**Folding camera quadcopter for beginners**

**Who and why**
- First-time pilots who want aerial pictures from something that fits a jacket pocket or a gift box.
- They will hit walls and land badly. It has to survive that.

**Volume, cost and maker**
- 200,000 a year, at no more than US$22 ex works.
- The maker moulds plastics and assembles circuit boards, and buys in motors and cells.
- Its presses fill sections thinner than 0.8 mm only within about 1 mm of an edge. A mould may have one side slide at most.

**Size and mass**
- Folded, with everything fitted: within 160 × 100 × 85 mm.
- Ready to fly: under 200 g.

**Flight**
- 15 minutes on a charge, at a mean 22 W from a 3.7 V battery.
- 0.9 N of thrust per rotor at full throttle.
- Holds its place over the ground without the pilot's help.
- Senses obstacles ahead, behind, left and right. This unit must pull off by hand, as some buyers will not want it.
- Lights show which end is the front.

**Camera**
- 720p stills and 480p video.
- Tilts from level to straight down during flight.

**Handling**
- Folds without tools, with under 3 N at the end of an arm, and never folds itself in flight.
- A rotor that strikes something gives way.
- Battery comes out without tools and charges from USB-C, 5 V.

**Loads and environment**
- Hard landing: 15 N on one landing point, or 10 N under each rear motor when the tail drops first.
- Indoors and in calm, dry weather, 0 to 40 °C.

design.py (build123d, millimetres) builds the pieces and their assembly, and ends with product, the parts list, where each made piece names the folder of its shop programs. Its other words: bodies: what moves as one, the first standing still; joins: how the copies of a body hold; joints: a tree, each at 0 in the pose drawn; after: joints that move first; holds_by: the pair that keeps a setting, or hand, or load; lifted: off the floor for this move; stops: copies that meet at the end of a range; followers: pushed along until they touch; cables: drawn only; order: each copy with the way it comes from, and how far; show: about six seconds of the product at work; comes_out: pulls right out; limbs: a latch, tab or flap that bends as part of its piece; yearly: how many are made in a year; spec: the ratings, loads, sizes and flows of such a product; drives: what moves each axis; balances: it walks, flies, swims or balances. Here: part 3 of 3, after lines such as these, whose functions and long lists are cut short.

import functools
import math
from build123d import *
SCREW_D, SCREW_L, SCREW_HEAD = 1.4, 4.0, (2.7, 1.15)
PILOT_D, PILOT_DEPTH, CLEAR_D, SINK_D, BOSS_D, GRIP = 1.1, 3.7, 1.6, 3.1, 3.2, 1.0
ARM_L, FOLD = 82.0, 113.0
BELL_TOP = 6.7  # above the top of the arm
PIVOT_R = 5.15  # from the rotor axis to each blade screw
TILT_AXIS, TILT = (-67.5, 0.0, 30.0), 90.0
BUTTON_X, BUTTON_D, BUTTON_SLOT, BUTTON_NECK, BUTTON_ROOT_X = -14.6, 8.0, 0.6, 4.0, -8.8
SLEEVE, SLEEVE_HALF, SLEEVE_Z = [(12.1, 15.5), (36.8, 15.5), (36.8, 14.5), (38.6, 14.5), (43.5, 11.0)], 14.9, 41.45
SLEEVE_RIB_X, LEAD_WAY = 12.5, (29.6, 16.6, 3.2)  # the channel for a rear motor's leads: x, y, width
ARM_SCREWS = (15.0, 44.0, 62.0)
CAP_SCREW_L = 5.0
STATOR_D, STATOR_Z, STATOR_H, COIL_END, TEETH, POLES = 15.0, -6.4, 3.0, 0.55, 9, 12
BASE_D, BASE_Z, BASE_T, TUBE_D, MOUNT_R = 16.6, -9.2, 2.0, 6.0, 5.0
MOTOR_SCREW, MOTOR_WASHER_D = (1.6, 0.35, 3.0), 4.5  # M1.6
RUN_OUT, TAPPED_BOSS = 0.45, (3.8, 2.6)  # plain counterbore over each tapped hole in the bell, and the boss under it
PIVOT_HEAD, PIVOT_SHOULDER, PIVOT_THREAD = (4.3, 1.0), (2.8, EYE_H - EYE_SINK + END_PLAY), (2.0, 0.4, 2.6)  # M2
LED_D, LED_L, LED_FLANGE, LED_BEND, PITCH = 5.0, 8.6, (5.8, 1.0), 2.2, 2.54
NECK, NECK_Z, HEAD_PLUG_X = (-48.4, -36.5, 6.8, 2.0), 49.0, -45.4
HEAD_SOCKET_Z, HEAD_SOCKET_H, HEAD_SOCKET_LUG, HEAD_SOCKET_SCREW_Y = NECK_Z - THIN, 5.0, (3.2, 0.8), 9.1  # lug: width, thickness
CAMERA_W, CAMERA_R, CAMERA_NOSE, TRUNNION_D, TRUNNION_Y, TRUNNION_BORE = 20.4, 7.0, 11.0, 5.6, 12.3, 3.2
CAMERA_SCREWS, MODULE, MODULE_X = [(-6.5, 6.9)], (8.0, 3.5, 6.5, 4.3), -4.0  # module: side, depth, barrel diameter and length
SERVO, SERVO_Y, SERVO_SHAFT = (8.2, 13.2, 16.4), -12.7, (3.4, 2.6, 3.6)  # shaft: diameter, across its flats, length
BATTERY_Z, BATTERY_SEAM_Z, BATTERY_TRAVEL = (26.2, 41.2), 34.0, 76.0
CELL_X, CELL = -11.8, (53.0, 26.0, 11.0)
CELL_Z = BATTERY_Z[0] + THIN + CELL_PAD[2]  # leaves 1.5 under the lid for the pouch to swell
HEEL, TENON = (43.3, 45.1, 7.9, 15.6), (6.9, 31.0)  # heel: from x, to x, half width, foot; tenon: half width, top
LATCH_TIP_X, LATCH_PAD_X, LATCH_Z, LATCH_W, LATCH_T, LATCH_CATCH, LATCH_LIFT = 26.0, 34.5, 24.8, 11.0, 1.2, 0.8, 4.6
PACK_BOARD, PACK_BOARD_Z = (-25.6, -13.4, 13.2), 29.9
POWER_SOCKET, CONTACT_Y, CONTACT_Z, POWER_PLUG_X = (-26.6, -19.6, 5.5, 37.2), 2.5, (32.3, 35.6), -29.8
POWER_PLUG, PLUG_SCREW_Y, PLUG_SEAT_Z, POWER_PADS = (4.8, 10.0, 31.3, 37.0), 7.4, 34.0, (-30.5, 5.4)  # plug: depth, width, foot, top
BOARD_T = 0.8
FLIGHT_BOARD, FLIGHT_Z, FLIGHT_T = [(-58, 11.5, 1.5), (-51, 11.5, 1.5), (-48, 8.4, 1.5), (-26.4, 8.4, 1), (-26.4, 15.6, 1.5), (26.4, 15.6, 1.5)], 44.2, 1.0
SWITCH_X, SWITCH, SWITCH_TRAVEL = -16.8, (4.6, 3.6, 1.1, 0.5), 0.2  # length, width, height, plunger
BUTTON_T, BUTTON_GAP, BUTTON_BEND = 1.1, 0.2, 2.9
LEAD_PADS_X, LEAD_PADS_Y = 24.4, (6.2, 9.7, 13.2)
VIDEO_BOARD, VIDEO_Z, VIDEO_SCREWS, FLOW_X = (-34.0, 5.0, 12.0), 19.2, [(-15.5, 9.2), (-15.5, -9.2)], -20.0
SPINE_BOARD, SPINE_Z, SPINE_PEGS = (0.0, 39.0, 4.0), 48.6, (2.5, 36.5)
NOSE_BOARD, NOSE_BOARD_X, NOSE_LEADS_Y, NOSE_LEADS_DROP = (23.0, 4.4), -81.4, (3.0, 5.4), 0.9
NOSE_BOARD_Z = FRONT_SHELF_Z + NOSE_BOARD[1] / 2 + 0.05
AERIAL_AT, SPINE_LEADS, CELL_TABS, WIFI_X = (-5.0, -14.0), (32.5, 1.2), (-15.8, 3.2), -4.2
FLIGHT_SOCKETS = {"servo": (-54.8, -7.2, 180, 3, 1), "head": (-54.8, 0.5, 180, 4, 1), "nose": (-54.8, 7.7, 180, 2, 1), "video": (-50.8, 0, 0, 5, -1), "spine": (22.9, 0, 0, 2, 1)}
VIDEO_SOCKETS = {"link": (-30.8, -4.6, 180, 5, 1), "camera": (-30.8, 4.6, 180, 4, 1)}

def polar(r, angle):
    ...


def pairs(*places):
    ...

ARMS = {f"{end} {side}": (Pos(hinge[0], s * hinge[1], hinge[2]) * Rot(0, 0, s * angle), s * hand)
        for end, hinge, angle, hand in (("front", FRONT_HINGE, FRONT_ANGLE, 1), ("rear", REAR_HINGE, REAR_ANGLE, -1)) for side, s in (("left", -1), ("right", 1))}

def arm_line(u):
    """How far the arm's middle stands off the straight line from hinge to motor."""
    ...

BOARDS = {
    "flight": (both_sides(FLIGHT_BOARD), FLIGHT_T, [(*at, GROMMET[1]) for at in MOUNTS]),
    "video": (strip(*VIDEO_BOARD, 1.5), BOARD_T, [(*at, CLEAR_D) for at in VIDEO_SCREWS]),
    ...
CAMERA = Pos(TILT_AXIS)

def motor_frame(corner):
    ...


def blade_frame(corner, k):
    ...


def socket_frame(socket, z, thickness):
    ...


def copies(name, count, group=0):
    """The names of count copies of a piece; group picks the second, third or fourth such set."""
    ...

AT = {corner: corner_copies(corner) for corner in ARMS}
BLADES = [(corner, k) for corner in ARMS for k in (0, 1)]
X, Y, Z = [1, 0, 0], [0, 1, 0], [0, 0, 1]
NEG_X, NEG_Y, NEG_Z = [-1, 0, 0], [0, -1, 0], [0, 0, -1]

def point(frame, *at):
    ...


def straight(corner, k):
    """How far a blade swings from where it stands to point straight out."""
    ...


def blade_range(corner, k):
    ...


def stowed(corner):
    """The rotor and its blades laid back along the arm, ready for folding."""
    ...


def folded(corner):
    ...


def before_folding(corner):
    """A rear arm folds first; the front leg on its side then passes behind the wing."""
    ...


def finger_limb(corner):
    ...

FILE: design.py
def motor_lead(corner, k):
    """One of a motor's three phases: down from the winding, along the arm beside its bosses, up through the journal, and in a slack loop to its pad; a rear one climbs the channel in the tunnel cover."""
    frame, hand = ARMS[corner]
    side, pad_y, off = math.copysign(1, frame.position.Y), LEAD_PADS_Y[k], (k - 1) * 1.05
    way = lambda *d: [round(v, 3) for v in (Rot(0, 0, frame.orientation.Z) * Pos(*d)).position]
    in_arm = lambda u, v, z, *d: [f"{corner} arm", point(frame, u, hand * v, z), way(d[0], hand * d[1], d[2])]
    in_body = lambda x, y, z, *d: ["body", [round(x, 2), round(side * y, 2), round(z, 2)], [d[0], side * d[1], d[2]]]
    beside = lambda u: in_arm(u, arm_line(u) - 2.9, -3.5 + off * 0.95, -1, arm_line(u - 0.5) - arm_line(u + 0.5), 0)
    through = [in_arm(ARM_L - 5.6, off, BELL_TOP + STATOR_Z - COIL_END, -0.5, 0, -0.87), in_arm(ARM_L - 11, off + 0.3, -3.2, -1, 0, 0), *(beside(u) for u in (*ARM_SCREWS[::-1][:2], 30, ARM_SCREWS[0])),
               in_arm(4.5, off + 0.3, -3.7, -1, 0, 0), in_arm(0, off, 0.3, 0, 0, 1)]
    x, y, top = frame.position.X, abs(frame.position.Y), FLIGHT_Z + FLIGHT_T
    if corner.startswith("front"):
        through += [in_body(x + off, y - 3.8, 49.2, 0, -1, 0), in_body(-29.5, pad_y, 49.2, 1, 0, 0), in_body(-LEAD_PADS_X, pad_y, top, 0, 0, -1)]
    else:
        way_x, way_y = LEAD_WAY[0] - off, LEAD_WAY[1]
        through += [in_body(way_x, y - 2.2, 30.2, 0, -0.65, 0.75), in_body(way_x, way_y, 36.5, 0, 0, 1), in_body(way_x, way_y, SLEEVE_Z, 0, 0, 1),
                    in_body(way_x - 0.6, 13.6 + off * 0.5, 45.9 - off * 0.3, -0.2 - 0.3 * k, (k - 2.6) * 0.4, 0.4), in_body(LEAD_PADS_X, pad_y, top, -0.7, (k - 2) * 0.2, -0.6)]
    return {"d": 1.0, "finish": ("black", "yellow", "red")[k] + " rubber", "through": through}


def mouth(socket, z, thickness, across=0.0, leaving=1):
    """Where a lead leaves (1) or enters (-1) a connector's plug."""
    frame = socket_frame(socket, z, thickness)
    return ["body", point(frame, 4.3, across, 1.45), [round(leaving * v) for v in polar(1, socket[2])] + [0]]


def lead(d, colour, *through):
    return {"d": d, "finish": f"{colour} rubber", "through": [list(p) if isinstance(p[0], str) else ["body", list(p[:3]), list(p[3:])] for p in through]}


def cores(d, colours, *through):
    """The cores of one lead side by side. Each point is (body, place, direction, the step from one core to the next)."""
    shift = lambda place, step, k: [round(p + s * (k - (len(colours) - 1) / 2), 2) for p, s in zip(place, step)]
    return [lead(d, colour, *((body, shift(place, step, k), list(way)) for body, place, way, step in through)) for k, colour in enumerate(colours)]


def flight_mouth(name, across=0.0, leaving=-1):
    return mouth(FLIGHT_SOCKETS[name], FLIGHT_Z, FLIGHT_T, across, leaving)


def power_lead(side, colour):
    """18 AWG, from the back of the power plug in a free loop up to the flight board, so that it carries no force."""
    x, y = POWER_PADS
    return lead(2.0, colour, (POWER_PLUG_X - POWER_PLUG[0] / 2, side * CONTACT_Y, 32.5, -1, side * 0.3, -0.35), (-39.5, side * 5.2, 29.4, -1, side * 0.25, -0.1), (-45.6, side * 6.4, 35.2, 0, 0, 1),
                (-39.5, side * 6.0, 40.6, 1, 0, 0), (x, side * y, FLIGHT_Z, 0.4, 0, 0.9))


def moulded(folder, finish, material="ABS", **more):
    return {"folder": folder, "material": material, "finish": finish, **more}


def bought(name, finish, grams, material=None, **more):
    return {"bought": name, "finish": finish, "grams": grams, **({"material": material} if material else {}), **more}


def put(names, way, travel):
    return {"put": [names] if isinstance(names, str) else list(names), "from": way, "travel": travel}


def first(*names):
    return {"put": list(names)}


def tapped(d, pitch, at, z0, z1):
    return {"male": False, "d": d, "pitch": pitch, "from": [*at, z0], "to": [*at, z1]}


BLACK, GREY = "#1e1f21 plastic", "#38393c plastic"
MOTOR = "brushless outrunner motor 1503, 4000 rpm/V, 3.7 V 5 A, 9 teeth and 12 poles, on two MR52 ball bearings"
SERVO_UNIT = "micro servo 2 g, 3.7 V, 0.02 N m"
SWITCH_UNIT = "tactile switch 4.6 x 3.6, 1.6 N, 0.2 travel"

HEADER_UNIT, SOCKET_UNIT = "stacking pin header 1 x 4, 2.54 pitch", "panel socket 1 x 4, 2.54 pitch, with lugs and lead"
SMALL_SCREW = {"bought": "TAPPING 1.4x4", "finish": "blackened steel"}
FULL_THRUST = 0.9  # newtons a rotor
BUTTON_REACH = (BUTTON_D + BUTTON_SLOT) / 2
RUNNING = {f"{c} blade {k + 1}": straight(c, k) for c, k in BLADES}
STOWED = {joint: value for c in ARMS for joint, value in stowed(c).items()}
spun = lambda turns: {f"{c} rotor": STOWED[f"{c} rotor"] + ARMS[c][1] * 360 * turns for c in ARMS}

product = {
    "name": "Folding brushless camera quadcopter",
    "yearly": 200000,
    "balances": True,
    "pieces": {
        "Top shell": moulded("top_shell", "#55585c plastic"),
        "Lower shell": moulded("lower_shell", BLACK),
        "Belly cover": moulded("belly_cover", BLACK),
        "Tunnel cover": moulded("tunnel_cover", BLACK),
        "Window": moulded("window", "#7d6e5c plastic", "PC"),  # smoked, and lets the light strip shine through
        "Nose lens": moulded("nose_lens", "clear", "PC"),
        **{f"{name} {hand}": moulded(f"{name} {hand}".lower().replace(" ", "_"), GREY) for name in ("Arm", "Front cover", "Rear cover") for hand in "AB"},
        **{f"Hinge cap {hand}": moulded(f"hinge_cap_{hand.lower()}", "white plastic", "acetal (POM)") for hand in "AB"},
        **{f"Blade {hand}": moulded(f"blade_{hand.lower()}", "#424345 plastic", "PA6-GF30") for hand in "AB"},
        "Blade screw": {"folder": "blade_screw", "material": "cold-heading steel C10C", "finish": "nickel",
                        "threads": [{"male": True, "d": PIVOT_THREAD[0], "pitch": PIVOT_THREAD[1], "from": [0, 0, 0], "to": [0, 0, -PIVOT_THREAD[2]]}]},
        **{name: moulded(name.lower().replace(" ", "_"), "#2c2d2f plastic") for name in ("Head top", "Head base", "Camera top", "Camera base", "Camera bracket", "Battery base", "Battery lid", "Battery latch")},
        **{f"{name.title()} board": {"folder": f"{name}_board", "material": "FR4", "finish": "green plastic"} for name in BOARDS},
        "Cell pad": {"folder": "cell_pad", "material": "foam", "finish": "black foam"},
        "Barometer foam": {"folder": "barometer_foam", "material": "foam", "finish": "black foam"},
        "Motor base": bought(MOTOR, "black paint", 1.0, "aluminium", threads=[tapped(1.6, 0.35, polar(MOUNT_R, a), BASE_Z, BASE_Z + BASE_T) for a in (0, 120, 240)]),
        "Motor stator": bought(MOTOR, "#3f7d46 paint", 1.7, "steel"),
        "Motor winding": bought(MOTOR, "copper", 1.3, "copper"),
        "Motor bearing": bought(MOTOR, "steel", 0.17, "steel"),
        "Motor bell": bought(MOTOR, "chrome", 2.4, "steel", threads=[tapped(*PIVOT_THREAD[:2], (side * PIVOT_R, 0), -RUN_OUT, -TAPPED_BOSS[1]) for side in (1, -1)]),
        "Motor magnets": bought(MOTOR, "nickel", 1.0, "steel"),
        "Motor clip": bought(MOTOR, "blackened steel", 0.02, "steel"),
        "Servo case": bought(SERVO_UNIT, "#20304f plastic", 1.9),
        "Servo output": bought(SERVO_UNIT, "white plastic", 0.1),
        "Camera module": bought("camera module, 720p stills and 480p video, 8 x 8, USB, 3.3 V 0.3 W", "black plastic", 0.6),
        "Flow camera": bought("optical flow camera module with its own processor, 8 x 8, serial output, 3.3 V 0.2 W", "black plastic", 0.6),
        "Emitter": bought("infrared LED 5 mm, 940 nm, 20 mA, dark lens, leads formed", "#0c0c0e plastic", 0.25),
        "Receiver": bought("infrared receiver 38 kHz, 3.3 V, round 5 mm dome, leads at 2.54", "#0c0c0e plastic", 0.3),
        "Head plug": bought(HEADER_UNIT, "black plastic", 0.3),
        "Head pin": bought(HEADER_UNIT, "brass", 0.06, "brass"),
        "Head socket": bought(SOCKET_UNIT, "black plastic", 0.2),
        "Head contact": bought(SOCKET_UNIT, "brass", 0.03, "brass"),
        "Cell": bought("lithium polymer pouch cell, size 112653, 3.7 V 1800 mAh 15 C", "aluminium", 35),
        "Power socket": bought("two-blade battery socket 30 A", "black plastic", 0.8),
        "Power plug": bought("two-blade battery plug 30 A, with lugs", "black plastic", 1.2),
        "USB socket": bought("USB type C socket, 6 pins, 5 V", "steel", 0.5),
        "Power switch": bought(SWITCH_UNIT, "steel", 0.04),
        "Switch plunger": bought(SWITCH_UNIT, "black plastic", 0.01),
        "Barometer": bought("pressure sensor BMP280, 3.3 V", "steel", 0.01),
        "Servo connector": bought("JST SH socket with keyed plug, 3 ways, 1 A", "white plastic", 0.12),
        "Light connector": bought("JST SH socket with keyed plug, 2 ways, 1 A", "white plastic", 0.1),
        **{f"{name} connector": bought("JST SH socket with keyed plug, 4 ways, 1 A", "white plastic", 0.15) for name in ("Video", "Head")},
        "Link connector": bought("JST SH socket with keyed plug, 5 ways, 1 A", "white plastic", 0.18),
        "Grommet": bought("damping grommet 3.2 x 4.4 x 1", "blue rubber", 0.05, "silicone"),
        **{f"{name} screw": SMALL_SCREW for name in ("Shell", "Belly", "Arm", "Head", "Camera", "Bracket", "Video", "Plug", "Socket")},
        **{f"{name} screw": SMALL_SCREW | {"bought": f"TAPPING {SCREW_D}x{CAP_SCREW_L:.0f}"} for name in ("Cap", "Tail")},
        "Board screw": bought("washer-head thread-forming screw 1.4 x 3", "zinc steel", 0.1, "steel", threads=[{"male": True, "d": SCREW_D, "pitch": -0.45, "from": [0, 0, 0], "to": [0, 0, GRIP - SCREW_L]}]),
        # driven to 0.06 N m, the washer head presses the arm's floor with 14 MPa; a dry patch locks it, since liquid locker cracks ABS
        "Motor screw": bought("washer-head screw M1.6 x 3 with nylon locking patch", "zinc steel", 0.12, "steel",
                              threads=[{"male": True, "d": MOTOR_SCREW[0], "pitch": MOTOR_SCREW[1], "from": [0, 0, 0], "to": [0, 0, -MOTOR_SCREW[2]]}]),
    },
    "bodies": {
        "body": ["Lower shell-1"],
        **{f"{c} arm": [at["arm"], at["cover"], *at["fixed"], *at["arm screws"], *at["motor screws"]] for c, at in AT.items()},
        **{f"{c} rotor": [*at["turning"], *at["blade screws"]] for c, at in AT.items()},
        **{f"{c} blade {k + 1}": [AT[c]["blades"][k]] for c, k in BLADES},
        "camera": ["Camera base-1", "Camera top-1", "Camera module-1", "Servo output-1", *copies("Camera screw", 2)],
        "plunger": ["Switch plunger-1"],
        "battery": ["Battery base-1", "Battery lid-1", "Battery latch-1", "Cell-1", "Cell pad-1", "Pack board-1", "Power socket-1", "USB socket-1"],
    },
    "joins": [
        ["Window-1", "Top shell-1", "glue"], ["Spine board-1", "Window-1", "glue"], ["Battery latch-1", "Battery base-1", "glue"],
        ["Cell pad-1", "Battery base-1", "glue"], ["Cell-1", "Cell pad-1", "glue"],  # foam tape, sticky on both sides
        ["Battery lid-1", "Battery base-1", "weld"],  # ultrasonic, on the lid's energy director
        ["Barometer foam-1", "Barometer-1", "glue"],
        *([pin, contact, "press"] for pin, contact in zip(copies("Head pin", 4), copies("Head contact", 4))),  # the contacts' springs grip the pins, and the head pulls off by hand
        *([contact, "Head socket-1", "press"] for contact in copies("Head contact", 4)),  # as sold
        # medium thread locker
        *([screw, at["turning"][0], "glue"] for at in AT.values() for screw in at["blade screws"]),
        *([part, "Head board-1", "solder"] for part in (*copies("Emitter", 4), "Receiver-1", *copies("Head pin", 4))),
        *([part, "Flight board-1", "solder"] for part in ("Power switch-1", "Barometer-1", "Servo connector-1", "Head connector-1", *copies("Light connector", 2), "Link connector-1")),
        *([part, "Video board-1", "solder"] for part in ("Flow camera-1", "Link connector-2", "Video connector-1")),
        *([part, "Pack board-1", "solder"] for part in ("Power socket-1", "USB socket-1")),
    ],
    "joints": [
        *({"name": f"{c} fold", "type": "hinge", "on": "body", "moves": f"{c} arm", "at": point(frame), "axis": Z, "range": sorted((0, folded(c))), "after": before_folding(c),
           "holds_by": [f"{c} detent", AT[c]["arm"]], "lifted": "front" in c} for c, (frame, _) in ARMS.items()),
        *({"name": f"{c} rotor", "type": "hinge", "on": f"{c} arm", "moves": f"{c} rotor", "at": point(motor_frame(c)), "axis": Z} for c in ARMS),
        # a blade swings freely on its shoulder screw, and centrifugal force holds it straight
        *({"name": f"{c} blade {k + 1}", "type": "hinge", "on": f"{c} rotor", "moves": f"{c} blade {k + 1}", "at": point(blade_frame(c, k), 0, 0, 2), "axis": Z, "range": blade_range(c, k),
           "after": {f"{c} blade {2 - k}": straight(c, 1 - k)}, "holds_by": "load"} for c, k in BLADES),
        {"name": "camera tilt", "type": "hinge", "on": "body", "moves": "camera", "at": list(TILT_AXIS), "axis": NEG_Y, "range": [0, TILT]},
        {"name": "power switch", "type": "slide", "on": "body", "moves": "plunger", "at": [SWITCH_X, 0, FLIGHT_Z + FLIGHT_T + SWITCH[2]], "axis": NEG_Z, "range": [0, SWITCH_TRAVEL]},
        {"name": "battery", "type": "slide", "on": "body", "moves": "battery", "at": [0, 0, BATTERY_SEAM_Z], "axis": X, "range": [0, BATTERY_TRAVEL], "comes_out": True, "after": {"battery latch": LATCH_LIFT},
         "holds_by": ["battery latch", "Lower shell-1"]},
    ],
    "limbs": [
        *(finger_limb(c) for c in ARMS),
        {"name": "power button", "of": "Top shell-1", "box": [[BUTTON_X - BUTTON_REACH, -BUTTON_REACH, FLIGHT_Z], [BUTTON_ROOT_X - 0.1, BUTTON_REACH, 57]], "at": [BUTTON_ROOT_X - 0.1, 0, 53.8], "axis": NEG_Y, "range": [0, BUTTON_BEND]},
        {"name": "battery latch", "of": "Battery latch-1", "box": [[LATCH_TIP_X - 0.3, -LATCH_W / 2 - 0.3, 20], [HEEL[0] - 0.1, LATCH_W / 2 + 0.3, LATCH_Z + 0.1]],
         "at": [HEEL[0] - 0.1, 0, LATCH_Z - LATCH_T / 2], "axis": Y, "range": [0, LATCH_LIFT]},
    ],
    "followers": [
        *({"joint": f"{c} detent", "between": [at["cap"], at["arm"]], "toward": -1} for c, at in AT.items()),
        {"joint": "power switch", "between": ["Switch plunger-1", "power button"], "toward": -1},
    ],
    "stops": [
        *({"joint": f"{c} fold", "at": end, "between": [AT[c]["arm"], "Lower shell-1"]} for c in ARMS for end in (0, folded(c))),
        *({"joint": f"{c} blade {k + 1}", "at": end, "between": AT[c]["blades"][::1 - 2 * k]} for c, k in BLADES for end in blade_range(c, k)),
        {"joint": "battery", "at": 0, "between": ["Battery base-1", "Lower shell-1"]},
        {"joint": "battery latch", "at": LATCH_LIFT, "between": ["battery latch", "Battery base-1"]},
    ],
    # 2.4 mN m an ampere, 3 A rated, 5 A peak. Hover takes 2 A at 7,900 rpm; full throttle takes 3.7 to 4.3 A at 10,400 to 11,300 rpm and lifts twice the weight. Speed is that without load
    "drives": [
        *({"joint": f"{c} rotor", "by": [at["fixed"][1], at["turning"][0]], "rated": 0.007, "peak": 0.012, "speed": 14800 * 6} for c, at in AT.items()),
        {"joint": "camera tilt", "by": ["Servo case-1", "Servo output-1"], "rated": 0.007, "peak": 0.02, "speed": 400},
    ],
    # Rails. VBAT: the cell, 3.7 V, 6 A in hover, 18 A at full throttle and 21.5 A at most, through its tabs, the pack board's 25 A fuse and protection switches (which open from 27.5 A),
    #   the 30 A blade contacts and two 18 AWG leads to the flight board. VSW: VBAT behind the power button's latch. VAUX: VSW behind a 1.5 A resettable fuse, 1.2 A at most, for the servo, the lights and a step-up converter.
    #   +4V: from that converter, down to 2.5 V of supply, 0.6 A, for the video board. +3V3: a regulator on +4V on the video board, and one on VBAT on the flight board, 0.15 A, whose chips all work down to 2.5 V.
    # Motors: each has its own controller, three-phase bridge and 10 milliohm shunt on the flight board; the controller holds it to 5 A, and stops it if it stalls. Three 26 AWG leads run through its arm
    #   and journal, and are soldered into the board from above and secured with compound. Back EMF stands for an encoder; there are no brakes.
    # Servo: VAUX and a pulse from the flight processor, by a three-core lead. Lights: VAUX, switched on the flight board, by a pair of leads each.
    # Front camera: USB to the video board, through the hollow trunnion. Flow camera: its own serial line to the flight processor. The video board: +4V, that line and the Wi-Fi module's, by a five-core lead.
    # Obstacle head: +3V3 and a serial line, by a four-core lead to its socket in the top shell. This lead and the light strip's have loops that let the top shell lie beside the body.
    # Plugs, from pin 1. Servo: orange pulse, red VAUX, brown GND. Head: red +3V3, white command, yellow echo, black GND. Each light: red VAUX, black return.
    #   Video link, at both ends: red +4V, white to and yellow from the Wi-Fi module, blue flow, black GND. Front camera: red +3V3, white D-, green D+, black GND.
    # Stopping: the power button or the handset has the processor drop the latch. Held for about 4 s, the button cuts +3V3, and with it all gate drive, without the processor. Pulling the battery opens VBAT.
    "cables": [
        *(motor_lead(c, k) for c in ARMS for k in range(3)),
        power_lead(1, "red"), power_lead(-1, "black"),
        *cores(0.5, ("red", "white", "green", "black"), ("camera", point(CAMERA, MODULE_X, 0, 0), X, (0, 0, 0.55)), ("camera", point(CAMERA, 0, 4.2, 0), Y, (0, 0, 0.55)),
               ("camera", point(CAMERA, 0, TRUNNION_Y, 0), Y, (0, 0, 0.55)), ("body", (-67.5, 20.5, 35.5), Z, (0, -0.55, 0)), ("body", (-62, 19, 40), (1, -0.4, 0), (-0.2, -0.5, 0)),
               ("body", (-53, 8, 35), (0.3, -0.6, -0.7), (-0.4, -0.4, 0)), ("body", (-48, 1.8, 26.5), (0.2, 0, -1), (0, -0.55, 0)), ("body", (-42.5, 3.2, 21.8), (1, 0.2, -0.15), (0, -0.7, 0)),
               (*mouth(VIDEO_SOCKETS["camera"], VIDEO_Z, BOARD_T, 0, -1), NEG_Y)),
        *cores(0.6, ("black", "blue", "yellow", "white", "red"), (*flight_mouth("video", 0, 1), Y), ("body", (-42.6, -0.3, 38), NEG_Z, (0, 0.7, 0)), ("body", (-46.5, -1.6, 26.8), NEG_Z, (0, 0.65, 0)),
               ("body", (-42, -3.2, 21.8), (1, -0.2, -0.15), (0, 0.7, 0)), (*mouth(VIDEO_SOCKETS["link"], VIDEO_Z, BOARD_T, 0, -1), Y)),
        *cores(0.6, ("brown", "red", "orange"), ("body", (TILT_AXIS[0] + SERVO[0] / 2, -22, 40), X, (0, 0.65, 0)), ("body", (-60, -22, 43.5), Z, (0, 0.65, 0)), ("body", (-63, -18, 47), (-0.6, 1, 0), (-0.55, -0.35, 0)),
               ("body", (-65, -11.5, 46.8), (0.2, 1, 0), (-0.65, 0.1, 0)), (*flight_mouth("servo"), Y)),
        *cores(0.5, ("red", "white", "yellow", "black"), ("body", (HEAD_PLUG_X - HEAD_SOCKET_LUG[0] / 2, 0, HEAD_SOCKET_Z - 0.5), NEG_X, (0, -PITCH, 0)), ("body", (-51.6, 0.3, 48.6), (-0.7, 0, 0.7), (0, -1.6, 0)),
               ("body", (-57, 3, 50.6), (-0.7, 0.7, 0), (-0.4, -0.45, 0)), ("body", (-67, 15, 49.8), (-1, 0.4, 0), (-0.2, -0.55, 0)), ("body", (-76, 8, 48.6), NEG_Y, (0, 0, 0.6)),
               ("body", (-68, 0.5, 47.6), (1, 0, -0.15), (0, -0.65, 0)), (*flight_mouth("head"), NEG_Y)),
        *(lead(0.7, colour, (NOSE_BOARD_X, y, NOSE_BOARD_Z - NOSE_LEADS_DROP, 1, 0, 0), (NOSE_BOARD_X + 3.2, y, 42.8, 0, 0, 1), (-73.5, y, 46.6, 1, 0, 0), (-65, 6.6, 46.6 + across, 1, 0.2, 0), flight_mouth("nose", across))
          for colour, y, across in zip(("red", "black"), NOSE_LEADS_Y, (-0.5, 0.5))),
        *cores(0.6, ("red", "black"), (*flight_mouth("spine", 0, 1), Y), ("body", (35, -6.5, 44.8), (1, -0.2, -0.15), (0, 0.65, 0)), ("body", (42, 0, 43.4), Y, (-0.65, 0, 0)),
               ("body", (36, 6.5, 43.2), NEG_X, (0, -0.65, 0)), ("body", (30, 0.5, 43.4), NEG_Y, (0.65, 0, 0)), ("body", (35, -4, 44.4), (1, 0, 0.2), (0, 0.65, 0)),
               ("body", (40, 0, 45.4), Y, (-0.65, 0, 0)), ("body", (36.5, 3, 45.6), (-1, -0.2, 0), (0, -0.7, 0)), ("body", (SPINE_LEADS[0], 0, SPINE_Z), (-0.4, 0, 1), (0, -2 * SPINE_LEADS[1], 0))),
        *({"d": 0.3, "finish": "nickel", "through": [["battery", [CELL_X, y, CELL_Z + CELL[2] / 2], NEG_X], ["battery", [x, y, PACK_BOARD_Z + BOARD_T], NEG_Z]]} for x, y in pairs(CELL_TABS)),
        lead(0.7, "white", (*AERIAL_AT, FLIGHT_Z + FLIGHT_T, 0, 0, 1), (-8.5, -13, 49.5, -1, 0.2, 0), (-33, -12, 52, -1, 0, 0)),  # 2.4 GHz aerial: a quarter-wave wire, soldered at one end
        lead(0.8, "grey", (WIFI_X + 4.5, 6, VIDEO_Z + BOARD_T + 2.2, -0.6, 0.8, 0), (-8, 14, 22, -1, 0.2, 0), (-29, 13.6, 21.5, -1, 0, 0)),  # Wi-Fi aerial, plugged on to its module
    ],
    "order": [
        *({"group": f"{c} arm", "steps": [first(at["arm"]), put(at["fixed"] + at["turning"], Z, 15), put(at["motor screws"], NEG_Z, 10), put(at["cover"], NEG_Z, 10), put(at["arm screws"], NEG_Z, 10)]} for c, at in AT.items()),
        {"group": "camera", "steps": [first("Camera base-1"), put("Camera module-1", Z, 15), put("Camera top-1", Z, 15), put(copies("Camera screw", 2), NEG_Z, 15), put(["Servo case-1", "Servo output-1"], NEG_Y, 10)]},
        {"group": "flight board", "steps": [first("Flight board-1"), put(["Power switch-1", "Switch plunger-1"], Z, 10), put(["Barometer-1", "Servo connector-1", "Head connector-1", *copies("Light connector", 2)], Z, 10),
                                            put("Link connector-1", NEG_Z, 10), put(["Barometer foam-1", *copies("Grommet", 3)], Z, 10)]},
        {"group": "video board", "steps": [first("Video board-1"), put(["Link connector-2", "Video connector-1"], Z, 10), put("Flow camera-1", NEG_Z, 10)]},
        {"group": "top", "steps": [first("Top shell-1"), put("Window-1", NEG_Z, 35), put("Spine board-1", NEG_Z, 30),
                                   put(["Head socket-1", *copies("Head contact", 4)], NEG_Z, 20), put(copies("Socket screw", 2), NEG_Z, 20)]},
        {"group": "head board", "steps": [first("Head board-1"), put(["Head plug-1", *copies("Head pin", 4)], NEG_Z, 10), put([*copies("Emitter", 4), "Receiver-1"], Z, 10)]},
        {"group": "head", "steps": [first("Head base-1"), put("@head board", Z, 30), put("Head top-1", Z, 15), put(copies("Head screw", 2), NEG_Z, 20)]},
        {"group": "pack board", "steps": [first("Pack board-1"), put(["Power socket-1", "USB socket-1"], Z, 10)]},
        {"group": "battery", "steps": [first("Battery base-1"), put("Cell pad-1", Z, 15), put("@pack board", Z, 15), put("Cell-1", Z, 15), put("Battery lid-1", Z, 15), put("Battery latch-1", NEG_Z, 10)]},
        first("Lower shell-1"),
        *(step for c, at in AT.items() for step in (put(f"@{c} arm", Z, 60), put(at["cap"], Z, 30), put(at["cap screws"], Z, 30))),
        put("@camera", Z, 30), put("Nose lens-1", Z, 15), put("Nose board-1", Z, 15), put("Camera bracket-1", Z, 20), put(copies("Bracket screw", 2), Z, 15),
        put("Tunnel cover-1", Z, 25), put("Power plug-1", Z, 20), put(copies("Plug screw", 2), Z, 20),
        put("@flight board", Z, 25), put(copies("Board screw", 3), Z, 15),
        put("@video board", NEG_Z, 25), put(copies("Video screw", 2), NEG_Z, 25),
        put("@top", Z, 40), put(copies("Shell screw", 4) + copies("Tail screw", 2), NEG_Z, 40), put("Belly cover-1", NEG_Z, 30), put(copies("Belly screw", 4), NEG_Z, 20),
        *(put(AT[c]["blades"][k], Z, 15) for c, k in BLADES), put(copies("Blade screw", 8), Z, 15),
        put("@battery", X, BATTERY_TRAVEL), put("@head", Z, 20),
    ],
    "show": [
        {"light": True, "seconds": 0.3},
        {"move": RUNNING | spun(1), "seconds": 0.9},
        {"move": spun(5) | {"camera tilt": TILT}, "seconds": 1.2, "steady": True},
        {"move": spun(9) | {"camera tilt": 0}, "seconds": 1.2, "steady": True},
        {"move": STOWED | spun(9), "seconds": 0.7},
        {"move": {f"{c} fold": folded(c) for c in ARMS if "rear" in c}, "seconds": 0.9},
        {"move": {f"{c} fold": folded(c) for c in ARMS if "front" in c}, "seconds": 0.9},
    ],
    "spec": {"grams": 165, "volts": 3.7, "watts": 22, "run_hours": 0.25, "loads": [{"on": at["turning"][0], "newtons": FULL_THRUST, "way": Z} for at in AT.values()]},
}
